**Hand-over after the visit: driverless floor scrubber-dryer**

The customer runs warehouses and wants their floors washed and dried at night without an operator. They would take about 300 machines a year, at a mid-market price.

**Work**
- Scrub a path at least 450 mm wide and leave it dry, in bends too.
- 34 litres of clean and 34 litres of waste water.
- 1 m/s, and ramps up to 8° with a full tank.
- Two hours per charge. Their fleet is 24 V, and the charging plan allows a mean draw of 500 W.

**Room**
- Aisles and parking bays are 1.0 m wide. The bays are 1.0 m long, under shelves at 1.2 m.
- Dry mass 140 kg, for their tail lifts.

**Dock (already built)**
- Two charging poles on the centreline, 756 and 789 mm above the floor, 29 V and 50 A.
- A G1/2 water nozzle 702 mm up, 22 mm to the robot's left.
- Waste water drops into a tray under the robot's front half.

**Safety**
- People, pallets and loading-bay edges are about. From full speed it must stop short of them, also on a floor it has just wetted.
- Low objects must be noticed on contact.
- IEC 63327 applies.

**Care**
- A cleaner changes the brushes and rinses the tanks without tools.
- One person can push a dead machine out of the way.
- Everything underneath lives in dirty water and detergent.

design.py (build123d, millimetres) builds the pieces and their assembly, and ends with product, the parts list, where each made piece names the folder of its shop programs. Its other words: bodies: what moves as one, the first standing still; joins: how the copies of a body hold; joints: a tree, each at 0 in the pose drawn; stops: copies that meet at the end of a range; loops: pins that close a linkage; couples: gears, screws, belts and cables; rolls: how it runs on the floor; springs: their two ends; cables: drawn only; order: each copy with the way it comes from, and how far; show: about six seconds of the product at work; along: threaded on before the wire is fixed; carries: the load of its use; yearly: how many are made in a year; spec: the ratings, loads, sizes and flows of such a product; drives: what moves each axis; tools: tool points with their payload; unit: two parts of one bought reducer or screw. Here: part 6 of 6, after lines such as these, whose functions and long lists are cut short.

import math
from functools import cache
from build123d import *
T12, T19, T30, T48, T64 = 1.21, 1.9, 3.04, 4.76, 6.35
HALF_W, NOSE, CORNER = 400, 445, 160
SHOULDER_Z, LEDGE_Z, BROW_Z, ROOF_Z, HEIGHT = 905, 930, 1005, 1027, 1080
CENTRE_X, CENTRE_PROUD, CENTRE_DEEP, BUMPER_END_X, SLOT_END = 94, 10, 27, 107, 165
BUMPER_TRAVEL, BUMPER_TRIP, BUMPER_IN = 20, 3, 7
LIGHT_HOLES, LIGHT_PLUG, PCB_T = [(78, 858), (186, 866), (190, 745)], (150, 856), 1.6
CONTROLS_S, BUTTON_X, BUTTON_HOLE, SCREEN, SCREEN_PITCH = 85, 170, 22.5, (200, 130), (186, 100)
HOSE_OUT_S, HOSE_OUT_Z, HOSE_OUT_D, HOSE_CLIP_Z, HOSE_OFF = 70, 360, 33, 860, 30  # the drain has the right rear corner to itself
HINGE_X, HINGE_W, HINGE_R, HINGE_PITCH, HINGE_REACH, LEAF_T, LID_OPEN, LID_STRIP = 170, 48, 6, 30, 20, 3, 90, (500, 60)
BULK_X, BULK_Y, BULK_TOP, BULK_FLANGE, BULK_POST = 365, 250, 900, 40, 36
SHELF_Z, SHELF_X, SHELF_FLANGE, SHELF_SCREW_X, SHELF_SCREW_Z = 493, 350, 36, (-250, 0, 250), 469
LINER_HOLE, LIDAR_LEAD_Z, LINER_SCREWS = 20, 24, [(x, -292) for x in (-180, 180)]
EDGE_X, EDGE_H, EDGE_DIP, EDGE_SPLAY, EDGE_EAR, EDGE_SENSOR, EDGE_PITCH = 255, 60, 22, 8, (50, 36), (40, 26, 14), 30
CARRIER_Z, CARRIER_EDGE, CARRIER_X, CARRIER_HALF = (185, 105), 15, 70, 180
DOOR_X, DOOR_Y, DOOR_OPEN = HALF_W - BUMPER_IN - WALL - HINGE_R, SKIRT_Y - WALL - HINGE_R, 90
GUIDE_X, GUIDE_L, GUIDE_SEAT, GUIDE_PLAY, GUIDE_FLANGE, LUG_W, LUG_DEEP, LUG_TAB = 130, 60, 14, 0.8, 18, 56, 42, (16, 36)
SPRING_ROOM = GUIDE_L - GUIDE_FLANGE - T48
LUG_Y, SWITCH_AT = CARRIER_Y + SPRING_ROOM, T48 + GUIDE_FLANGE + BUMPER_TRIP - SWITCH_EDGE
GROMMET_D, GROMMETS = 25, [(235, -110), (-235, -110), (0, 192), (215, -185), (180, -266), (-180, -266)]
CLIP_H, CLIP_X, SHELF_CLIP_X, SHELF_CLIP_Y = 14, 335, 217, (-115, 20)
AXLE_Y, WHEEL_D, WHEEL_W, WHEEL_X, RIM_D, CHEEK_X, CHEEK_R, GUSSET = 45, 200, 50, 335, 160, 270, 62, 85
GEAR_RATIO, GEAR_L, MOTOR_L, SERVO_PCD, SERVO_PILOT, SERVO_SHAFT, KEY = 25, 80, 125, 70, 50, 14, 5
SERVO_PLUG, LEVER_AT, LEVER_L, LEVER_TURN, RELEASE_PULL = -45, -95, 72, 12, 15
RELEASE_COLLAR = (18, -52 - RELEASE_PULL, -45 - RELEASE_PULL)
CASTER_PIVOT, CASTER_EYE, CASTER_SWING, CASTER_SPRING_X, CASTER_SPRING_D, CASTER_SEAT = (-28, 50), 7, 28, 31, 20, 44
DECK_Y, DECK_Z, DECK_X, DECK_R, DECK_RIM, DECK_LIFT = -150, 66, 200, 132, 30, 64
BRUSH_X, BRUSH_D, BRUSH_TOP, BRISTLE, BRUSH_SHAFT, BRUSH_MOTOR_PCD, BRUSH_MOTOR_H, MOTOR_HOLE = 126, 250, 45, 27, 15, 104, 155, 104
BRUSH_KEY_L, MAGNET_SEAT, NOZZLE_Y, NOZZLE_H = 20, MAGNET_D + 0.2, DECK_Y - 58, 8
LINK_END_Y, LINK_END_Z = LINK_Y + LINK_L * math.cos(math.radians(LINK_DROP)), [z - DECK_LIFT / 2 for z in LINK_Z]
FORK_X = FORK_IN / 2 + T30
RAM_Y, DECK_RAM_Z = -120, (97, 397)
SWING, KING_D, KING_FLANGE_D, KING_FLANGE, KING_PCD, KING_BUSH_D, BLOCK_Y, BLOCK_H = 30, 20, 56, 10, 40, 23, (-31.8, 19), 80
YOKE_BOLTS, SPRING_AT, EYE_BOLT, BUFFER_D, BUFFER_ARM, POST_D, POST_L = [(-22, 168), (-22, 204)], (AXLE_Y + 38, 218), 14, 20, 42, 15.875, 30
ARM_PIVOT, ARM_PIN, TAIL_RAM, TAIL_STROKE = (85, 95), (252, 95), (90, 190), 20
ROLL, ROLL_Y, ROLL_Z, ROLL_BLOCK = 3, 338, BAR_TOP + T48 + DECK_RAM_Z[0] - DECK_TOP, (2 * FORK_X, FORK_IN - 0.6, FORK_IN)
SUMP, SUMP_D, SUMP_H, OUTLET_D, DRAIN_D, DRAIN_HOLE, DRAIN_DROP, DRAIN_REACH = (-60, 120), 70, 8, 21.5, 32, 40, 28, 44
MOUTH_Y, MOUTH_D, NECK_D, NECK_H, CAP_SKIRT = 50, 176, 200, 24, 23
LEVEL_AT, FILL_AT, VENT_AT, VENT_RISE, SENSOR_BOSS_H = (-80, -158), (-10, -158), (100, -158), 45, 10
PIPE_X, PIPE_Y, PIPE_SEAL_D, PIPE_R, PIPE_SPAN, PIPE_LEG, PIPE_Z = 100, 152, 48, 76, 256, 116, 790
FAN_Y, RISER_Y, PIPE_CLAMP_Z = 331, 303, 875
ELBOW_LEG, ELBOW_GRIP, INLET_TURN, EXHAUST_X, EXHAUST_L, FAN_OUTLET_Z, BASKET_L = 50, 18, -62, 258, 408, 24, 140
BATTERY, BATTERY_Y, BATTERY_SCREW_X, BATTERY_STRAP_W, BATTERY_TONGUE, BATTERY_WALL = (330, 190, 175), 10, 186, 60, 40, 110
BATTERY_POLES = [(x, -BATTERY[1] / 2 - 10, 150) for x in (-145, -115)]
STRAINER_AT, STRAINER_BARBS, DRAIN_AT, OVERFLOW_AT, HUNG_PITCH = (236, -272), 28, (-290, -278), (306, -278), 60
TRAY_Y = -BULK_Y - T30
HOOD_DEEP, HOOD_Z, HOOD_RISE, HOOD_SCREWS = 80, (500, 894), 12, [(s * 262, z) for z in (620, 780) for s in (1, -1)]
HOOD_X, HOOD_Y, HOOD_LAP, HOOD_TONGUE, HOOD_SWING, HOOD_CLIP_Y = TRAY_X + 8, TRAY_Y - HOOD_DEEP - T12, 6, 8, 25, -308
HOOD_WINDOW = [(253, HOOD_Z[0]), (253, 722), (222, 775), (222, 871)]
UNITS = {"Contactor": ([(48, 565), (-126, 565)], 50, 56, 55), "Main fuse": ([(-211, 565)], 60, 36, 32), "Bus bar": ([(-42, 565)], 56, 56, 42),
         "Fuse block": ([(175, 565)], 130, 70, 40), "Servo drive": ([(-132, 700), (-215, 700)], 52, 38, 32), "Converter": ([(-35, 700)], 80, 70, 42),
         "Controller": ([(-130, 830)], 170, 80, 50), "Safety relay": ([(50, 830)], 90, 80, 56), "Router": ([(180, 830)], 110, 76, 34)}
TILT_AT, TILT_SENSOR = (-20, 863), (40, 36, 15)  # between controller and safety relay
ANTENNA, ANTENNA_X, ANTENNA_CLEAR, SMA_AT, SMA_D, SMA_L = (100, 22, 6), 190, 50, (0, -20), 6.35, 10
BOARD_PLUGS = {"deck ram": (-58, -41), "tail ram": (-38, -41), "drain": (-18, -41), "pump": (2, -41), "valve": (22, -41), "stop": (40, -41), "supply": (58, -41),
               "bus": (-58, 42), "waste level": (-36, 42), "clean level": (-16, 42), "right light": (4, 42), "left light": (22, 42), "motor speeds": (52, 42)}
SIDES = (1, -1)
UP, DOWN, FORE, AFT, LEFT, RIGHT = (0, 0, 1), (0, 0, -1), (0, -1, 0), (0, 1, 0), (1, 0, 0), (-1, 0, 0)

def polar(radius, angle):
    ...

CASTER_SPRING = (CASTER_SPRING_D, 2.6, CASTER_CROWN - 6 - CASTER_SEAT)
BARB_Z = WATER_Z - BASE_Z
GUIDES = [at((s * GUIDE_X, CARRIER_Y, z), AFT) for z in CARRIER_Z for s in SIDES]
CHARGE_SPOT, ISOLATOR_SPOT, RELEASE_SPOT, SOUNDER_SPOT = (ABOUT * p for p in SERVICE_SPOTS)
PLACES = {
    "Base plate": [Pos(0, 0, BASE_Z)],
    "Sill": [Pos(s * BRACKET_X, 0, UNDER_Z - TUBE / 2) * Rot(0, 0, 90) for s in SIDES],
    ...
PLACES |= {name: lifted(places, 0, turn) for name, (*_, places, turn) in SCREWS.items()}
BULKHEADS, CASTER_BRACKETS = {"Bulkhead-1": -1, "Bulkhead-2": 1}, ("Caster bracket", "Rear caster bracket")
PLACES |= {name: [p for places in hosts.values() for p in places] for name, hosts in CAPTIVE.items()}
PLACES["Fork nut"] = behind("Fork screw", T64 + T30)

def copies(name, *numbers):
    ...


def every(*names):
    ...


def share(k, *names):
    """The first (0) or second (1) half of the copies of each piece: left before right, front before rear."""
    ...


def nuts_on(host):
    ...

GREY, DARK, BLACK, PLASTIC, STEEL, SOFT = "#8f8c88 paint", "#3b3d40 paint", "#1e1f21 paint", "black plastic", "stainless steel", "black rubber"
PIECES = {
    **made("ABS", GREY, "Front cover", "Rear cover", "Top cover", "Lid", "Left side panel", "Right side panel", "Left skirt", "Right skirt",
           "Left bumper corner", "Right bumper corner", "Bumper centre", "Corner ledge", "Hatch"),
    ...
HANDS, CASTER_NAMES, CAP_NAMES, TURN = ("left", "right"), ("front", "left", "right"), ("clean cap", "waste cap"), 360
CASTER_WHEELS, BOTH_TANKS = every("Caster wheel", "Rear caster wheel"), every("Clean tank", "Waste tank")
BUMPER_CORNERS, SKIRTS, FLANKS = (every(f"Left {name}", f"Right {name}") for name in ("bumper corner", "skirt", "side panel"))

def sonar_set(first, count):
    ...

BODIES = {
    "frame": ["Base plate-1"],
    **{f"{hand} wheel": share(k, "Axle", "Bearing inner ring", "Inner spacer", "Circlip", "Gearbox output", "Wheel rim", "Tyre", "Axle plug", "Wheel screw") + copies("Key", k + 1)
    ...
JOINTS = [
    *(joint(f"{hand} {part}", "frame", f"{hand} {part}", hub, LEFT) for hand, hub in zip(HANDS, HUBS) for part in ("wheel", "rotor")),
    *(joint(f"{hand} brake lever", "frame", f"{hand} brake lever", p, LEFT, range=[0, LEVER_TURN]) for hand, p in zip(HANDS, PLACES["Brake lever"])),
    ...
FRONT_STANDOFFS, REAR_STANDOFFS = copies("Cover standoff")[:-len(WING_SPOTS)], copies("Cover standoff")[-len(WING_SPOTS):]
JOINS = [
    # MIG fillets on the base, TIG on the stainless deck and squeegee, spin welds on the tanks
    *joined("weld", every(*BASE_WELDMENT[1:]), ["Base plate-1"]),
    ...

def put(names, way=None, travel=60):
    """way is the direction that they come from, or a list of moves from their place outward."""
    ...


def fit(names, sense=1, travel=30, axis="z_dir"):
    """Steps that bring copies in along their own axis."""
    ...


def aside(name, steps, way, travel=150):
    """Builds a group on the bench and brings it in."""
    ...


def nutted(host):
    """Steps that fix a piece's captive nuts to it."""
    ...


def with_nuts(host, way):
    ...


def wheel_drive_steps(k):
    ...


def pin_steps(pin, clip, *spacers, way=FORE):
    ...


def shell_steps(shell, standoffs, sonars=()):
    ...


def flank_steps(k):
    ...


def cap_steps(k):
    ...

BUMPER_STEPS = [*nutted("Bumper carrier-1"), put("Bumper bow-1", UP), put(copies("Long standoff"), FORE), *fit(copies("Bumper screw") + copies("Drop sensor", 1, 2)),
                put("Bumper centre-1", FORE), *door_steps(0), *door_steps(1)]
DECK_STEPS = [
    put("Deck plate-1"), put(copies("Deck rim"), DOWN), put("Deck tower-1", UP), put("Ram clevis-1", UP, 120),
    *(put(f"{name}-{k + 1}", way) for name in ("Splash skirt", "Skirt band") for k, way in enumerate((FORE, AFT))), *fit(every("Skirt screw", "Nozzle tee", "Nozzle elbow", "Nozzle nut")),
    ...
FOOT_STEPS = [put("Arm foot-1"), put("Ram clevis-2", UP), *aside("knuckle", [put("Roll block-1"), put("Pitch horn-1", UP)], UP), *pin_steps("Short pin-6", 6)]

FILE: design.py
ARM_STEPS = [
    put("Swing block-1"), *fit(copies("King bush"), -1), *aside("studded yoke plate", [put("Yoke plate-1"), *fit(["Tie stud-1"], -1)], LEFT), put("Yoke plate-2", RIGHT),
    *fit(every("Yoke bolt", "Yoke nut"), travel=60), *aside("arm", [put("Trailing arm-1"), *aside("foot", FOOT_STEPS, AFT), *pin_steps("Long pin-3", 9)], DOWN),
    *pin_steps("Long pin-1", 7), put(every("Tail ram case", "Tail ram rod"), [[0, 40, 40], [0, 200, 100]]),
    *pin_steps("Short pin-3", 3, 5, 6, way=UP), put(copies("Arm spacer"), UP), *pin_steps("Long pin-2", 8),
    put(every("Tie rod", "Tie rod ball"), LEFT), *fit(every("Tie nut", "Tie screw")),
    *fit(copies("Eye bolt", 1, 2)), *(put(nut, [[-10 * s, 0, 0], [0, 0, 40]]) for nut, s in zip(copies("Anchor nut"), SIDES))]
BAR_STEPS = [
    *nutted("Squeegee top-1"), put(every("Front wall", "Rear wall"), DOWN), put(every("Suction stub", "Wheel post"), UP),
    put("Front blade-1", FORE), put("Front band-1", FORE), put("Rear blade-1", AFT), put("Rear band-1", AFT), *fit(copies("Blade screw")),
    put(copies("Wheel fork"), AFT), *fit(every("Fork screw", "Fork nut")), put(copies("Tail wheel"), AFT), *pin_steps("Short pin-4", 4), *pin_steps("Short pin-5", 5),
    *fit(copies("End roller") + copies("Pivot screw", 9, 10) + copies("Pivot nut", 9, 10))]
TRAY_STEPS = [*nutted("Electronics tray-1"), *fit(every(*UNITS, "Unit screw", "Tilt sensor", "Cleaning board", "Board screw", "Hood pillar"))]
CAMERA_STEPS = [put("Camera plate-1"), *fit(["Depth camera-1", *copies("Camera screw", 1, 2)])]
FRONT_STEPS = [
    *shell_steps("Front cover-1", FRONT_STANDOFFS + copies("Camera standoff") + share(0, "Panel tip")),
    *fit(every("Left light board", "Right light board"), -1), *fit(copies("Light screw")),
    *(put(lens, (s, -1, 0)) for lens, s in zip(copies("Light lens"), SIDES)),
    *aside("eye", [put("Camera bezel-1"), put("Camera window-1", AFT)], AFT), *aside("camera", CAMERA_STEPS, AFT), *fit(copies("Camera plate screw"))]
DOCK_STEPS = [
    put("Dock bezel-1"), *fit(every("Bezel insert", "Charging contact", "Terminal pillar", "Contact screw", "Port camera") + copies("Camera screw", 3, 4), travel=60),
    *fit(every("Fill coupler", "Fill nut"), travel=60), put("Front panel-1", AFT, 100), *fit(every("Bezel screw", "Fill elbow"))]
FAN_STEPS = [put("Suction fan-1"), *fit(every("Fan mount", "Fan sleeve")), put("Hose clip-2", UP, 90), put("Hose clip-3", UP),
             *aside("outlet", [put("Rubber elbow-2"), *fit(copies("Hose clip", 5, 6))], LEFT), put("Fan bracket-1", DOWN, 100), *fit(copies("Mount screw"))]
LID_STEPS = [put("Lid-1"), put("Lid strip-1", DOWN), *(put(share(k, "Fixed leaf", "Lid leaf"), DOWN) for k in (0, 1)), *fit(share(1, "Hinge screw"))]
REAR_STEPS = [
    *shell_steps("Rear cover-1", REAR_STANDOFFS + share(1, "Panel tip", "Drop sensor"), sonar_set(8, 4)), put(every("Release body", "Release handle"), Plane(RELEASE_SPOT).z_dir, 75),
    *fit(every("Isolator", "Release bracket"), -1, 70), *fit(every("Screen", "Screen screw", "Stop button", "Key switch", "Charging socket", "Sounder"), travel=50),
    *fit(every("Button nut", "Release switch", "Drain outlet", "Outlet nut", "Drain clip", "Drain plug"), travel=75)]
ORDER = [
    *nutted("Base plate-1"), *(put(copies(name), DOWN) for name in ("Wheel cheek", "Gusset", "Cheek rib", "Bumper lug", "Stop post", "Cross beam", "Sill")),
    *(step for bracket in every(*CASTER_BRACKETS) for step in with_nuts(bracket, DOWN)),
    put(copies("Nose rib"), DOWN), put("Ram tower-1", UP), *fit(nuts_on("Sill-1") + nuts_on("Sill-2") + copies("Grommet") + copies("Eye bolt", 3, 4)),
    put(copies("Swing buffer"), DOWN), put("King pin-1", DOWN), *fit(copies("King flange screw")),
    put(every("Caster plate", "Caster fork", "Caster wheel"), DOWN),
    *(put(share(k, *(f"Rear caster {part}" for part in ("plate", "fork", "arm", "spring", "wheel"))), DOWN) for k in (0, 1)), *fit(copies("Caster screw")),
    *wheel_drive_steps(0), *wheel_drive_steps(1),
    *aside("trailing arm", ARM_STEPS, DOWN, 250), *fit(every("King washer", "King screw")), put(copies("Centring spring"), AFT, 20),
    *fit(copies("Cable adjuster")), *aside("deck", DECK_STEPS, DOWN, 420), *fit(copies("Pivot screw")[:4]),
    *(put(copies("Pivot nut", k + 1, k + 3), [[-12 * s, 0, 0], [0, -150, 0]]) for k, s in enumerate(SIDES)),
    put(every("Strainer", "Drain valve"), [[0, 0, -40], [0, -200, 0]]), *fit(every("Hanger screw", "Overflow spout", "Spout nut")),
    *pin_steps("Short pin-2", 2, 3, 4), put(copies("Guide bush"), AFT, 30), *fit(every("Bumper spring", "Stop sleeve"), -1, 50),
    *aside("bumper", BUMPER_STEPS, FORE, 300),
    *(put(screw, [[0, 96, 0], [45 * s, 0, 0], [0, -60, 0], [0, 0, -200]]) for screw, s in zip(copies("Guide screw"), SIDES * 2)), *fit(copies("Bumper switch")),
    *fit(["Battery tray-1", *share(1, "Battery screw")]), *with_nuts("Slot liner-1", UP),
    *fit(every("Pump", "Water valve", "Water screw", "Liner screw", "Liner grommet", "Low lidar", "Low lidar screw", "Edge sensor", "Edge screw"), travel=50),
    *with_nuts("Bulkhead-1", UP), put(share(0, "Bulkhead screw"), [[0, 0, 115], [0, -200, 0]]),
    *aside("shelf", [*nutted("Tank shelf-1"), *fit(copies("Cable clip", 1, 2))], AFT, 600), *fit(share(0, "Shelf screw")),
    *with_nuts("Bulkhead-2", AFT), put(share(1, "Bulkhead screw"), [[0, 0, 80], [0, 200, 0]]), *fit(share(1, "Shelf screw")),
    *aside("clean tank", [put("Clean tank-1"), *fit(every("Tank elbow", "Tank vent") + share(0, "Sensor boss", "Sensor washer", "Level sensor"))], [[0, 0, 90], [600, 0, 0]]),
    *aside("waste tank", [put("Waste tank-1"), *fit(every("Drain elbow", "Pipe seal") + share(1, "Sensor boss", "Sensor washer", "Level sensor"))], [[0, 0, 90], [-600, 0, 0]]),
    *aside("padded tank strap", [put("Tank strap-1"), put("Tank pad-1", DOWN, 420)], UP, 460), *fit(copies("Strap screw")),
    *aside("fan", FAN_STEPS, AFT), *fit(every("Fan screw", "Pipe clamp")), put("Exhaust pipe-1", [[0, 0, -185], [0, 150, 0]]),
    *aside("muffler", [put("Muffler-1"), put("Hose clip-1", UP)], [[0, 0, -25], [0, 150, 0]]), *aside("squeegee", BAR_STEPS, AFT), *fit(copies("Hand knob")),
    put("Suction pipe-1", UP, 200), put("Suction pipe-2", UP, 200), *fit(copies("Hose cuff")), put("Hose clip-4", DOWN),
    put("Float cage-1", [[0, 0, -22], [-PIPE_X, MOUTH_Y - PIPE_Y, 0], [0, 0, 330]]), put("Rubber elbow-1", [[0, 0, -22], [PIPE_X, MOUTH_Y - PIPE_Y, 0], [0, 0, 330]]),
    put("Debris basket-1", [[*polar(20, INLET_TURN), 0], list(Vector(PIPE_X, MOUTH_Y - PIPE_Y) - polar(ELBOW_LEG + 11 + BASKET_L / 2, INLET_TURN)), [0, 0, 330]]),
    *cap_steps(0), *cap_steps(1),
    *aside("electronics", TRAY_STEPS, FORE), *fit(copies("Tray screw")), put("Tray hood-1", FORE, 120), *fit(share(1, "Hood screw")),
    put(share(0, "Top rail", "Side brace"), LEFT), put(share(1, "Top rail", "Side brace"), RIGHT), *fit(every("Rail screw", "Brace screw")),
    *with_nuts("Sensor bridge-1", UP), *aside("ribbed bow", [put("Lid bow-1"), put("Bow rib-1", DOWN, 170)], UP), *fit(copies("Arch screw")),
    *(step for host, way in zip(copies("Cover hoop") + copies("Cover bracket", 1, 2), [FORE] * 2 + [AFT] * 4) for step in with_nuts(host, way)),
    *fit(every("Hoop screw", "Bracket screw", "Stud socket") + copies("Cable clip")[2:]),
    put("Battery-1", RIGHT, 600), *aside("padded battery strap", [put("Battery strap-1"), put("Battery pad-1", DOWN, 200)], RIGHT, 600), *fit(share(0, "Battery screw")),
    *flank_steps(0), *flank_steps(1), *fit(every("Sill screw", "Long flank screw", "Flank screw"), travel=45),
    *aside("roof", [put("Top cover-1"), put("Antenna-1", DOWN, 110)], UP, 60),
    *aside("turret", [put("Turret base-1"), *fit(every("Top lidar", "Top lidar screw"))], UP), *fit(copies("Turret screw")),
    *aside("lid", LID_STEPS, [[0, 40, 0], [0, 0, 150]]), *fit(share(0, "Hinge screw")),
    *aside("front cover", FRONT_STEPS, FORE, 200), *aside("rear cover", REAR_STEPS, AFT, 200), *fit(copies("Cover screw")),
    put("Hood door-1", (0, *polar(1, -90 - HOOD_SWING)), 400) | {"turn": {"at": [0, HOOD_Y - T12, HOOD_WINDOW[-1][1] - 3], "axis": LEFT, "angle": -HOOD_SWING}},
    *fit(share(0, "Hood screw")),
    *aside("front panel", DOCK_STEPS, FORE, 200), put("Rear panel-1", AFT, 200), *fit(every("Hatch", "Panel screw")),
]

# ================================================================ Cables and hoses

def on(copy, *point):
    """A point given in a copy's own coordinates, with the body that carries it."""
    name, _, number = copy.rpartition("-")
    body = next((body for body, members in BODIES.items() if copy in members), "frame")
    return body, tuple((PLACES[name][int(number) - 1] * Pos(*point)).position)


def terminal(name, face, along=0, depth=19, k=0):
    """A terminal on a unit of the tray; on its front, depth is the height above its middle."""
    places, width, height, front = UNITS[name]
    x, z = places[k]
    if face == FORE:
        return x + along, TRAY_Y - front, z + depth
    return x + (face[0] * width / 2 or along), TRAY_Y - depth, z + (face[2] * height / 2 or along)


def socket(name):
    return on("Cleaning board-1", *BOARD_PLUGS[name], PCB_T)


KEEP, END = "as the corner before", "as the last point"


def cable(d, finish, *corners):
    """Straight runs from corner to corner, with bends of up to five diameters' radius."""
    bodies, rows = zip(*(corner if len(corner) == 2 else ("frame", corner) for corner in corners))
    points = [Vector(*rows[0])]
    for row in rows[1:]:
        points.append(Vector(*({KEEP: before, END: last}.get(v, v) for v, before, last in zip(row, points[-1], rows[-1]))))
    runs = [b - a for a, b in zip(points, points[1:])]
    ways = [run.normalized() for run in runs]
    legs = [0, *(math.tan(math.radians(a.get_angle(b) / 2)) for a, b in zip(ways, ways[1:])), 0]
    through = [(bodies[0], points[0], ways[0])]
    for k in range(1, len(runs)):
        leg = legs[k] * min(5 * d, runs[k - 1].length / (legs[k - 1] + legs[k] + 0.03), runs[k].length / (legs[k] + legs[k + 1] + 0.03))
        through += [(bodies[k], points[k] - ways[k - 1] * leg, ways[k - 1]), (bodies[k], points[k] + ways[k] * leg, ways[k])]
    through.append((bodies[-1], points[-1], ways[-1]))
    return {"d": d, "finish": finish, "through": [[body, list(point), list(way)] for body, point, way in through]}


def sensor_plug(sensor, port):
    """The way into one of the two bus ports of a sonar or drop sensor."""
    if sensor.startswith("Drop"):
        return [on(sensor, 5 * port, y, 7) for y in (32, 15)]
    return [on(sensor, 0, 8 * port, z) for z in (-32, -16)]


def sensor_link(first, second, *by):
    return cable(3, DATA, *reversed(sensor_plug(first, -1)), *by, *sensor_plug(second, 1))


INSIDE_HOOD, LOOP_Z = TRAY_Y - HOOD_DEEP + 9, HOOD_Z[0] - 22
LANE_REACH = 210  # takes the leads of isolator and charging socket to a lane left of the battery, so its way out is free


def beside_hood(side, lane, top=KEEP):
    """Down through the clips on one side of the hood, then across below its door and up behind it; the loop sheds drips. Five lanes lie round a sixth."""
    dx, dy = polar(5.8 * (lane < 5), 200 + 72 * lane)
    x, y, z, front = HOOD_X + CLIP_H + dx, HOOD_CLIP_Y + dy, LOOP_Z - 17 - 8 * (lane + side), HOOD_Y - 10 + 4 * side
    return [(side * x, y, top), (KEEP, KEEP, z), (side * (x + front - y), front, KEEP), (END, KEEP, KEEP), (KEEP, INSIDE_HOOD, z + 22), (KEEP, KEEP, END)]


SAFETY_PLUGS = ["right edge", "right bumper", "lidar", "right floor", "stop button", "key", "left floor", "left bumper", "left edge", "rear floor", "release", "charger", "sounder"]


def safety_plug(name):
    return terminal("Safety relay", FORE, 6.5 * (SAFETY_PLUGS.index(name) - len(SAFETY_PLUGS) // 2), -25)


def to_safety(name, z):
    """From height z up behind the hood's door into a plug of the safety relay."""
    return [(END, INSIDE_HOOD, z), (KEEP, KEEP, END), safety_plug(name)]


def rear_lead(device, *offset, reach=40):
    """The way out of the back of a 22 mm device."""
    return [on(device, *(offset or (0, 0)), z) for z in (-45, -45 - reach)]


def light_plug(side):
    """The way out of a light board's socket, and back through its notch."""
    u, z = LIGHT_PLUG
    return [on("Left light board-1" if side > 0 else "Right light board-1", side * u, z - down, lift) for down, lift in ((4, 3), (20, 3), (20, -16))]


def under_shelf(dx, dz):
    """The way through both clips under the shelf, so far off their middle."""
    return [(SHELF_CLIP_X + dx, y, SHELF_Z - T30 - CLIP_H + dz) for y in (SHELF_CLIP_Y[0] - 35, SHELF_CLIP_Y[1] + 30)]


PLUS, MINUS, POWER, DATA, SAFETY, HOSE = "red rubber", SOFT, "#d9701e rubber", "#777c82 rubber", "#d9b92a rubber", "#b9cdd6 rubber"
# Rails
#   Battery, 24 V 50 Ah: main fuse 80 A, then the isolator on the left rear corner, which cuts every branch, to the bus bar, on 16 mm2. The return is the fuse block's negative bus.
#   Drive, 24 V: bus bar through the drive contactor to the fuse block, on 16 mm2.
#   Charge, 29 V 50 A: contacts to the bus bar through the second contactor, which closes only in the dock, on 16 mm2.
#   Hand charge, 29 V 25 A: charging socket to the bus bar's 30 A tap, on 4 mm2; charging needs no logic, so it revives a flat battery.
#   Logic, 24 V 8 A: converter on the 15 A tap, switched by the key; it stays on in a stop, and feeds controller, safety relay, router, cleaning board, screen and sensors.
#   5 V 0.5 A and 3.3 V: made on the cleaning board for its controller and the level sensors.
# Loads
#   Wheel servos, 25 A peak, with encoder and brake: a servo drive each, fused 25 A, on a hybrid cable with 2.5 mm2 cores.
#   Brush motors, 12 A peak, and fan, 13 A: own drivers, fused 15 A and 20 A, on 1.5 and 2.5 mm2, with speed and tacho pairs from the cleaning board.
#   Rams, 2 A: H-bridges of the cleaning board. Pump, water valve and drain valve: its low-side switches. All on 0.33 mm2, for JST XA contacts, with 2, 5, 4 and 3 ways so that they can't be mixed up.
#   Lights, 0.14 A a side: low-side switches, on 0.2 mm2, for JST XH and PH contacts. Sounder: an output of the safety relay.
#   Lidars: Ethernet with supply, from the router. Cameras and screen: USB. Sonars: RS-485. Drives, board, safety relay and battery: CAN.
#   Wi-Fi: a coaxial lead from the router's RP-SMA socket to the antenna under the roof.
#   Edge, drop and tilt sensors, bumper and release switches: leads to inputs of the safety relay, on which a broken wire is a stop.
# Stops
#   Stop button: the safety relay drops the drive contactor, the STO of both drives and the rail of rams and pump, so the brakes close. The key resets it.
#   Release switch: it is on only while the brake release is home. Otherwise the relay holds that same stop, so the robot cannot drive with its brakes held off.
#   Charging socket: its inhibit contact opens as the plug goes in, and the relay holds that same stop until the plug is out and the key has reset it.
#   From 1 m/s the tyres skid 185 on a dry floor, 230 on a damp one and 310 on a wet one (friction 0.6, 0.4, 0.25), after 100 for scan, relay and brake.
#   Low lidar: its field of 1500 slows the robot to the creep of 0.15 m/s. The relay stops it by the field of 800 above that speed, and by that of 100 at creep, except in the dock.
#   Edge sensors: they stop it 770 before the front caster reaches a step of 40 or more, and pass a ramp's slow change. Drop sensors, 85 ahead of it and at the tail, do so at creep.
#   Bumper switches: they stop it at any speed; at rest the relay mutes them for reverse only, so the robot backs off by itself, at creep and along its own track.
#   Reverse and slopes: the relay's speed monitor stops it above creep in reverse, and while the tilt sensor finds the nose more than 4 degrees down.
#   Drives: they speed up at 0.5 m/s2 at most, and stop when their push rises by 80 N, which guards the covers where these lie flush with the bumper.
# Plugs, lugs and the ear clamps on the water hoses are not drawn, and a Bowden cable is drawn with its sheath from end to end
CABLES = [
    # Battery and charge circuit
    cable(8, PLUS, on("Battery-1", *BATTERY_POLES[0]), (KEEP, -190, KEEP), (END, END, KEEP), terminal("Main fuse", DOWN, -4, 25)),
    cable(8, MINUS, on("Battery-1", *BATTERY_POLES[1]), (KEEP, -195, KEEP), (60, KEEP, KEEP), (END, END, 440), terminal("Fuse block", DOWN, -40, 25)),
    cable(8, PLUS, *rear_lead("Isolator-1", 0, 12, reach=LANE_REACH), (KEEP, -100, KEEP), (100, -125, KEEP), (40, -210, 394), (-130, KEEP, KEEP), (END, END, 410), terminal("Main fuse", DOWN, 18, 25)),
    cable(8, PLUS, *rear_lead("Isolator-1", 0, -12, reach=LANE_REACH), (KEEP, -100, KEEP), (100, -125, KEEP), (30, -215, 352), (END, END, KEEP), terminal("Bus bar", DOWN, -14, 25)),
    cable(8, PLUS, terminal("Bus bar", LEFT), terminal("Contactor", RIGHT)),
    cable(8, PLUS, terminal("Contactor", LEFT), terminal("Fuse block", RIGHT)),
    cable(8, PLUS, terminal("Bus bar", RIGHT), terminal("Contactor", LEFT, k=1)),
    cable(8, PLUS, on("Contact screw-2", 0, 0, 5), (KEEP, -348, KEEP), (END, KEEP, KEEP), (KEEP, KEEP, LOOP_Z), (KEEP, END, KEEP), terminal("Contactor", DOWN, 0, 25, 1)),
    cable(8, MINUS, on("Contact screw-1", 0, 0, 5), (KEEP, -348, KEEP), (KEEP, KEEP, LOOP_Z), (KEEP, END, KEEP), (END, KEEP, KEEP), terminal("Fuse block", DOWN, -56, 25)),
    cable(5, PLUS, *rear_lead("Charging socket-1", 0, -7, reach=LANE_REACH), (KEEP, -120, KEEP), (60, -235, KEEP), (END, END, KEEP), terminal("Bus bar", DOWN, 14, 25)),
    cable(5, MINUS, *rear_lead("Charging socket-1", 0, 0, reach=LANE_REACH), (KEEP, -170, KEEP), (END, -240, KEEP), (KEEP, END, 400), terminal("Fuse block", DOWN, -30, 35)),
    cable(4, DATA, terminal("Controller", DOWN, 12, 45), terminal("Contactor", UP, 8, 45, 1)),
    # Wheel drives, and the release of their brakes
    *(cable(8, POWER, terminal("Fuse block", UP, -40, depth), (KEEP, KEEP, 635), (END, KEEP, KEEP), terminal("Servo drive", DOWN, 0, depth, k)) for k, depth in enumerate((12, 22))),
    *(cable(9, POWER, terminal("Servo drive", FORE, -20, 0, k), (KEEP, -314, KEEP), (KEEP, KEEP, 345), *[(x, KEEP, KEEP)] * (x > 0), (KEEP, y, KEEP),
            (KEEP, KEEP, 195), (END, END, KEEP), on(f"Servo case-{k + 1}", 0, 47, SERVO_PLUG)) for k, (x, y) in enumerate(GROMMETS[:2])),
    *(cable(4, MINUS, *(on("Release handle-1", 0, 4 * s, z) for z in (RELEASE_COLLAR[1], -225)), (END, 190, 335), (KEEP, END, KEEP), on(lever, LEVER_L, 4, 0))
      for lever, s in zip(copies("Brake lever"), SIDES)),
    # Brush motors and fan
    cable(7, POWER, terminal("Fuse block", DOWN, 0, 25), (KEEP, KEEP, 375), (END, END, KEEP), on("Brush motor case-1", 0, 0, BRUSH_MOTOR_H)),
    cable(7, POWER, terminal("Fuse block", DOWN, -20, 25), (KEEP, KEEP, 385), (END, -230, KEEP), (KEEP, END, KEEP), on("Brush motor case-2", 0, 0, BRUSH_MOTOR_H)),
    cable(8, POWER, terminal("Fuse block", DOWN, 45, 25), (KEEP, KEEP, 430), (KEEP, -210, KEEP), *under_shelf(3, 0), (KEEP, 105, 430), (KEEP, 200, KEEP), (END, END, KEEP),
          on("Suction fan-1", 0, 0, -80)),
    cable(5, DATA, socket("motor speeds"), (KEEP, -284, KEEP), (END, KEEP, 690), terminal("Fuse block", UP, 55, 31)),
    # Cleaning board
    cable(5, POWER, terminal("Converter", LEFT, 0, 35), (END, KEEP, KEEP), (KEEP, KEEP, END), socket("supply")),
    cable(4, MINUS, socket("deck ram"), (KEEP, -304, KEEP), (KEEP, KEEP, END), (END, KEEP, KEEP), on("Deck ram case-1", 0, -54, -30)),
    cable(4, MINUS, socket("tail ram"), (KEEP, -304, KEEP), (KEEP, KEEP, 400), (160, -215, KEEP), *under_shelf(-5, 3), (KEEP, 130, 410), (KEEP, GROMMETS[2][1], KEEP),
          (0, KEEP, KEEP), (KEEP, KEEP, 195), ("yoke", (KEEP, 170, 185)), on("Tail ram case-1", 0, 40, -30), on("Tail ram case-1", 0, 16, -30)),
    cable(4, MINUS, socket("drain"), (KEEP, -304, KEEP), (KEEP, KEEP, 325), (GROMMETS[5][0] - 4, GROMMETS[5][1], KEEP), (KEEP, KEEP, END),
          on("Drain valve-1", 82, GROMMETS[5][1] - DRAIN_AT[1], -30)),
    cable(4, MINUS, socket("pump"), (KEEP, -304, KEEP), (KEEP, KEEP, END), (265, -290, KEEP), (END, -100, KEEP), on("Pump-1", 0, -26, 125)),
    cable(4, MINUS, socket("valve"), (KEEP, -304, KEEP), (KEEP, KEEP, 400), (275, KEEP, KEEP), (END, END, 330), on("Water valve-1", 0, -38, 48)),
    cable(4, DATA, on("Level sensor-1", 0, -16, 8), (KEEP, -260, KEEP), (KEEP, -310, 906), *beside_hood(1, 0), socket("clean level")),
    cable(4, DATA, on("Level sensor-2", 0, -16, 8), (KEEP, -310, KEEP), *beside_hood(-1, 0), socket("waste level")),
    *(cable(3, MINUS, *light_plug(s), *beside_hood(s, 2, 828), socket(f"{hand} light")) for hand, s in zip(HANDS, SIDES)),
    # Logic rail and buses
    cable(4, PLUS, terminal("Bus bar", UP, 0, 35), terminal("Converter", DOWN, -7, 35)),
    cable(4, MINUS, terminal("Fuse block", UP, -58, 31), (KEEP, KEEP, 620), (END, KEEP, KEEP), terminal("Converter", DOWN, 25, 31)),
    cable(5, POWER, terminal("Converter", UP, -25, 12), terminal("Controller", DOWN, 70, 12)),
    cable(5, POWER, terminal("Converter", LEFT, 22, 12), (END, KEEP, KEEP), terminal("Safety relay", DOWN, -20, 12)),
    cable(5, POWER, terminal("Safety relay", LEFT, 22), terminal("Router", RIGHT, 22)),
    cable(5, DATA, terminal("Controller", FORE, 80, 32), (KEEP, INSIDE_HOOD, KEEP), (END, KEEP, KEEP), terminal("Router", FORE, -48, 32)),
    cable(4, DATA, terminal("Controller", LEFT), terminal("Safety relay", RIGHT)),
    cable(4, DATA, terminal("Controller", DOWN, -12), terminal("Servo drive", UP, -10)),
    cable(4, DATA, terminal("Servo drive", RIGHT, 10), terminal("Servo drive", LEFT, 10, k=1)),
    cable(4, DATA, terminal("Controller", DOWN, 60, 32), (KEEP, KEEP, END), (END, KEEP, KEEP), socket("bus")),
    cable(4, DATA, on("Battery-1", -90, -BATTERY[1] / 2, BATTERY[2] - 12), (KEEP, END, KEEP), terminal("Controller", DOWN, 40, 38)),
    cable(3, MINUS, *(on("Antenna-1", ANTENNA[0] / 2 + x, 0, ANTENNA[2] / 2) for x in (0, 22)), (KEEP, KEEP, 975), *beside_hood(1, 5, 945), on("Router-1", *SMA_AT, UNITS["Router"][3] + SMA_L)),
    # Sensors and screen
    cable(6, DATA, on("Top lidar-1", 0, 0, 0), (KEEP, KEEP, 985), (200, -280, KEEP), *beside_hood(1, 4, 935), terminal("Router", FORE, 15, 20)),
    cable(6, DATA, on("Low lidar-1", -3, 26.8, LIDAR_LEAD_Z), (KEEP, -285, KEEP), (KEEP, KEEP, 355), (-170, -345, KEEP), (END, KEEP, KEEP), (KEEP, INSIDE_HOOD, 470), (KEEP, KEEP, END),
          terminal("Router", FORE, 30, -20)),
    cable(4, DATA, on("Depth camera-1", 0, 0, 0), (KEEP, -360, KEEP), (-250, KEEP, KEEP), *beside_hood(-1, 1), terminal("Controller", FORE, 60, 20)),
    cable(4, DATA, on("Port camera-1", 0, -8, 0), (KEEP, -355, KEEP), (END, KEEP, KEEP), (KEEP, KEEP, LOOP_Z), (KEEP, INSIDE_HOOD, KEEP), (KEEP, KEEP, END), terminal("Controller", FORE, 75, -25)),
    cable(5, DATA, on("Screen-1", SCREEN[0] / 2 - 18, -35, -18), (-215, KEEP, KEEP), (-CLIP_X - 2, 265, BULK_TOP + CLIP_H - 2), (KEEP, -262, KEEP), *beside_hood(-1, 3),
          terminal("Controller", FORE, -70, 20)),
    *(sensor_link(*copies("Sonar", *pair)) for pair in ((3, 2), (2, 1), (6, 5), (5, 4), (12, 11), (11, 10), (10, 9))),
    *(sensor_link(*copies("Sonar", *pair), (s * 370, -62, 166), (s * 365, -115, 90), (s * 348, -185, 140)) for pair, s in zip(((7, 3), (8, 6)), SIDES)),
    *(cable(3, DATA, *reversed(sensor_plug(sonar, 1)), (KEEP, -72, 200), (s * 300, y, KEEP), (x + 7 * s, KEEP, KEEP), (KEEP, KEEP, 352), (KEEP, -345, KEEP), (KEEP, KEEP, 405),
            (END, KEEP, KEEP), (KEEP, INSIDE_HOOD, 420), (KEEP, KEEP, END), terminal("Controller", FORE, 30 * s - 5, -25)) for sonar, (x, y), s in zip(copies("Sonar", 7, 8), GROMMETS, SIDES)),
    cable(3, DATA, *reversed(sensor_plug("Sonar-12", 1)), (KEEP, KEEP, 290), (200, 265, 340), (KEEP, -105, KEEP), (40, -200, 420), (END, INSIDE_HOOD, 445), (KEEP, KEEP, END),
          terminal("Controller", FORE, 45, -25)),
    # Stop circuit; the two bumper switches of each side are in series, and so are the two drop sensors of the tail
    *(cable(4, SAFETY, *((s * (GUIDE_X + LUG_W / 2 + 14), LUG_Y + SWITCH_AT, z - 5.2 * way) for z, way in zip(CARRIER_Z, SIDES))) for s in SIDES),
    *(cable(4, SAFETY, on(switch, 0, 0, 22), on(switch, 0, 0, 38), (x - 2 * s, y + 3, KEEP), (KEEP, KEEP, 335), (END, -294, 400), *to_safety(f"{hand} bumper", 428))
      for switch, (x, y), s, hand in zip(copies("Bumper switch"), GROMMETS[4:], SIDES, HANDS)),
    *(cable(3, SAFETY, *reversed(sensor_plug(sensor, 1)), (KEEP, -370, KEEP), (KEEP, -340, 232), (KEEP, -300, KEEP), (x, y - 4, KEEP), (KEEP, KEEP, 312), *to_safety(f"{hand} floor", 385))
      for sensor, (x, y), hand in zip(copies("Drop sensor"), GROMMETS[4:], HANDS)),
    *(cable(4, SAFETY, *(on(sensor, 0, EDGE_SENSOR[1] / 2 + y, 8) for y in (0, 19)), (s * 215, -331, 325), (END, KEEP, 390), *to_safety(f"{hand} edge", 430))
      for sensor, s, hand in zip(copies("Edge sensor"), SIDES, HANDS)),
    cable(3, SAFETY, *reversed(sensor_plug("Drop sensor-3", -1)), *sensor_plug("Drop sensor-4", 1)),
    cable(3, SAFETY, *reversed(sensor_plug("Drop sensor-3", 1)), (190, 300, 290), (KEEP, 265, 302), (KEEP, -140, KEEP), (END, -255, KEEP), (KEEP, -296, 314), *to_safety("rear floor", 325)),
    cable(4, SAFETY, on("Release switch-1", 0, 0, 22), (KEEP, KEEP, 402), (190, 265, KEEP), (KEEP, -95, KEEP), (END, -150, 425), (KEEP, -200, 440), *to_safety("release", 440)),
    cable(4, SAFETY, *rear_lead("Charging socket-1", 0, 7, reach=LANE_REACH), (KEEP, -150, KEEP), (END, -260, 334), *to_safety("charger", 332)),
    cable(4, SAFETY, on("Low lidar-1", 4, 26.7, LIDAR_LEAD_Z), (KEEP, -292, KEEP), (KEEP, KEEP, 315), *to_safety("lidar", 410)),
    cable(4, SAFETY, *rear_lead("Stop button-1", reach=20), (3 - CLIP_X, 265, BULK_TOP + CLIP_H + 4), (KEEP, -250, KEEP), *beside_hood(-1, 4, 925), safety_plug("stop button")),
    cable(4, SAFETY, *rear_lead("Key switch-1", 0, 4, reach=20), (CLIP_X - 3, 265, BULK_TOP + CLIP_H + 4), (KEEP, -285, KEEP), *beside_hood(1, 1, 925), safety_plug("key")),
    cable(4, DATA, *rear_lead("Key switch-1", 0, -4, reach=20), (CLIP_X + 3, 265, BULK_TOP + CLIP_H - 3), (KEEP, -275, KEEP), *beside_hood(1, 3), terminal("Converter", FORE, -30, 20)),
    cable(4, DATA, on("Sounder-1", 0, 0, -30), on("Sounder-1", 0, 0, -44), (KEEP, 320, 400), (280, 265, 440), (KEEP, -280, 425), (240, INSIDE_HOOD, KEEP), *to_safety("sounder", 440)),
    cable(4, SAFETY, terminal("Safety relay", DOWN, -6, 45), terminal("Contactor", UP, -4, 45)),
    cable(4, SAFETY, on("Tilt sensor-1", 0, -13, TILT_SENSOR[2]), (KEEP, INSIDE_HOOD, KEEP), (END, KEEP, KEEP), terminal("Safety relay", FORE, -30, 20)),
    cable(4, SAFETY, terminal("Safety relay", DOWN, 30, 48), (KEEP, KEEP, 715), (END, KEEP, KEEP), (KEEP, KEEP, END), socket("stop")),
    *(cable(4, SAFETY, terminal("Safety relay", DOWN, -34, depth), (KEEP, KEEP, 762), (END, KEEP, KEEP), terminal("Servo drive", UP, 12, depth, k)) for k, depth in enumerate((20, 27))),
    # Clean water: fill and overflow, then tank, strainer, pump, valve and the two nozzles
    cable(12, HOSE, on("Fill elbow-1", 30, 0, 14), (END, KEEP, KEEP), (KEEP, KEEP, 945), (KEEP, -240, END), on("Tank elbow-2", 34, 0, 22)),
    cable(25, HOSE, on("Tank vent-1", 40, 0, VENT_RISE), (END, END, KEEP), on("Overflow spout-1", 0, 0, 30)),
    cable(12, HOSE, on("Tank elbow-1", 34, 0, 22), (190, KEEP, KEEP), (KEEP, -60, 440), (END, END, 360), on("Strainer-1", -STRAINER_BARBS / 2, 0, 26)),
    cable(12, HOSE, on("Strainer-1", STRAINER_BARBS / 2, 0, 26), (KEEP, KEEP, 318), (255, -80, KEEP), (228, 20, END), (KEEP, 100, KEEP), (END, KEEP, KEEP), on("Pump-1", 0, 50, BARB_Z)),
    cable(12, HOSE, on("Pump-1", 0, -50, BARB_Z), on("Water valve-1", 0, 34, BARB_Z)),
    cable(12, HOSE, on("Water valve-1", 0, 0, 68), (KEEP, KEEP, 372), (*GROMMETS[3], KEEP), (KEEP, KEEP, 215), on("Nozzle tee-1", 110, 0, NOZZLE_H), on("Nozzle tee-1", 22, 0, NOZZLE_H)),
    cable(12, HOSE, on("Nozzle tee-1", -22, 0, NOZZLE_H), on("Nozzle elbow-1", 22, 0, NOZZLE_H)),
    # Dirty water: the ribbed stretch hose from the squeegee, the drain for the dock, and the drain hose that is unclipped and let down by hand
    cable(44, DATA, on("Hose cuff-1", 0, 0, 14), on("Hose cuff-1", 0, 0, 90), (-140, FAN_Y + 10, 440), on("Hose cuff-2", 0, 0, 110), on("Hose cuff-2", 0, 0, 14)),
    cable(DRAIN_D + 8, HOSE, on("Drain elbow-1", DRAIN_REACH, 0, DRAIN_DROP), (END, END, KEEP), on("Drain valve-1", 0, 0, 32)),
    cable(DRAIN_D + 8, HOSE, *(on("Drain elbow-1", -DRAIN_REACH - x, 0, DRAIN_DROP) for x in (0, 60)), *(on("Drain outlet-1", 0, 0, z) for z in (-121, -44))),
    cable(DRAIN_D + 8, DATA, on("Drain outlet-1", 55, 0, HOSE_OFF), on("Drain plug-1", 0, 0, -50)),
]

product = {
    "name": "Autonomous industrial scrubber-dryer",
    "yearly": 300,
    "pieces": PIECES,
    "bodies": BODIES,
    "joins": JOINS,
    "joints": JOINTS,
    "loops": [{"between": ["upper links", "deck"], "at": [0, LINK_END_Y, LINK_END_Z[1]], "axis": LEFT},
              {"between": ["deck rod", "deck"], "at": [0, RAM_Y, DECK_RAM_Z[0]], "axis": LEFT},
              {"between": ["tail rod", "trailing arm"], "at": [0, *ARM_PIN], "axis": LEFT},
              {"between": ["tie rod", "knuckle"], "at": list(PLACES["Tie rod ball"][1].position), "axis": LEFT}],
    "couples": [{"follows": f"{hand} rotor", "drive": f"{hand} wheel", "ratio": GEAR_RATIO, "between": share(k, "Gearbox input", "Gearbox output"), "unit": True}
                for k, hand in enumerate(HANDS)]
               + [{"follows": f"{hand} brake lever", "drive": "brake release", "ratio": LEVER_TURN / RELEASE_PULL, "cable": True} for hand in HANDS],
    "stops": [{"joint": "bumper", "at": 0, "between": ["Guide screw-1", "Guide bush-1"]},
              {"joint": "bumper", "at": BUMPER_TRAVEL, "between": ["Stop sleeve-1", "Bumper lug-1"]},
              *({"joint": f"{hand} door", "at": 0, "between": [f"Door magnet-{k + 1}", "Bumper carrier-1"]} for k, hand in enumerate(HANDS)),
              *({"joint": f"{hand} door", "at": DOOR_OPEN, "between": [BUMPER_CORNERS[k], SKIRTS[k]]} for k, hand in enumerate(HANDS)),
              *({"joint": f"{hand} caster arm", "at": end, "between": share(k, "Rear caster arm", "Rear caster fork")} for k, hand in enumerate(HANDS) for end in (0, CASTER_SWING)),
              *({"joint": "squeegee roll", "at": s * ROLL, "between": every("Arm foot", "Trailing arm")} for s in SIDES),
              *({"joint": "brake release", "at": end, "between": every("Release handle", "Release body")} for end in (0, RELEASE_PULL)),
              {"joint": "squeegee swing", "at": SWING, "between": ["Yoke plate-1", "Swing buffer-1"]},
              {"joint": "squeegee swing", "at": -SWING, "between": ["Yoke plate-2", "Swing buffer-2"]},
              {"joint": "lid", "at": 0, "between": ["Lid-1", "Lid bow-1"]},
              {"joint": "lid", "at": LID_OPEN, "between": ["Lid leaf-1", "Fixed leaf-1"]}],
    "springs": [*({"copy": spring, "from": ["bumper", list(guide.position)], "to": ["frame", list(guide.position + Vector(0, SPRING_ROOM))]}
                  for spring, guide in zip(copies("Bumper spring"), GUIDES)),
                *({"copy": f"Rear caster spring-{k + 1}", "from": [f"{HANDS[k // 2]} caster arm", list(seat.position)],
                   "to": [f"{HANDS[k // 2]} caster fork", list(seat.position + Vector(0, 0, CASTER_SPRING[2]))]} for k, seat in enumerate(PLACES["Rear caster spring"])),
                *({"copy": f"Centring spring-{k + 1}", "from": ["yoke", [s * (FORK_X + EYE_BOLT), *SPRING_AT]], "to": ["frame", [s * (CHEEK_X - EYE_BOLT), *SPRING_AT]]}
                  for k, s in enumerate(SIDES))],
    # Wheels: 0.8 N m x 25 x 0.9; 573 degrees a second is 1 m/s. Brushes: 0.48 N m x 15 x 0.85.
    # The rams have no brake: their screws lock themselves
    "drives": [*({"joint": f"{hand} wheel", "by": share(k, "Servo case", "Servo rotor"), "rated": 18, "peak": 35, "speed": 573, "brake": True} for k, hand in enumerate(HANDS)),
               *({"joint": f"{hand} brush", "by": share(k, "Brush motor case", "Brush motor shaft"), "rated": 6, "peak": 12, "speed": 1200} for k, hand in enumerate(HANDS)),
               {"joint": "deck lift", "by": every("Deck ram case", "Deck ram rod"), "rated": 500, "peak": 750, "speed": 15, "brake": True},
               {"joint": "squeegee lift", "by": every("Tail ram case", "Tail ram rod"), "rated": 750, "peak": 1000, "speed": 5, "brake": True}],

    "rolls": {"along": FORE, "wheels": [*([f"{hand} wheel", f"Tyre-{k + 1}"] for k, hand in enumerate(HANDS)),
                                        ["front caster wheel", CASTER_WHEELS[0]],
                                        *([f"{hand} tail wheel", f"Tail wheel-{k + 1}"] for k, hand in enumerate(HANDS))]},
    "tools": [{"on": "Tank shelf-1", "at": [0, 0, SHELF_Z], "payload_kg": 34}],
    "carries": [{"on": [copy], "newtons": 335} for copy in BOTH_TANKS],
    "cables": CABLES,
    "order": ORDER,
    "show": [{"light": True, "seconds": 0.3},
             {"move": {"roll": 700, "left brush": -4 * TURN, "right brush": 4 * TURN}, "seconds": 1.8, "steady": True},
             {"move": {"roll": 1000, "left brush": -6 * TURN, "right brush": 6 * TURN, "squeegee swing": -25, "front caster swivel": 25}, "seconds": 0.9, "steady": True},
             {"move": {"roll": 1300, "left brush": -8 * TURN, "right brush": 8 * TURN, "squeegee swing": 0, "front caster swivel": 0}, "seconds": 0.9, "steady": True},
             {"move": {"roll": 1360, "bumper": 15}, "seconds": 0.4},
             {"move": {"deck lift": DECK_LIFT, "squeegee lift": TAIL_STROKE}, "seconds": 1.2},
             {"move": {"roll": 1200, "bumper": 0}, "seconds": 0.8},
             {"move": {"lid": 80, "left door": 80}, "seconds": 0.9}],
    # 500 W is the mean while scrubbing: fan at 80 % speed 155, brushes at 3 N m 165, wheels 100, water 10, logic and lights 65; 2 h take 83 % of the battery
    "spec": {"size": [None, 2 * NOSE + CENTRE_PROUD, HEIGHT], "grams": 140000, "volts": 24, "watts": 500, "run_hours": 2,
             "flows": [{"of": "air", "bar": 0.12, "in": on("Suction pipe-2", PIPE_SPAN, 0, 10)[1], "out": on("Muffler-1", 0, 0, 70)[1], "bore": 5},
                       {"of": "water", "bar": 0.04, "in": on("Tank elbow-2", 30, 0, 22)[1], "out": on("Tank elbow-1", 30, 0, 22)[1], "bore": 6}]},
}
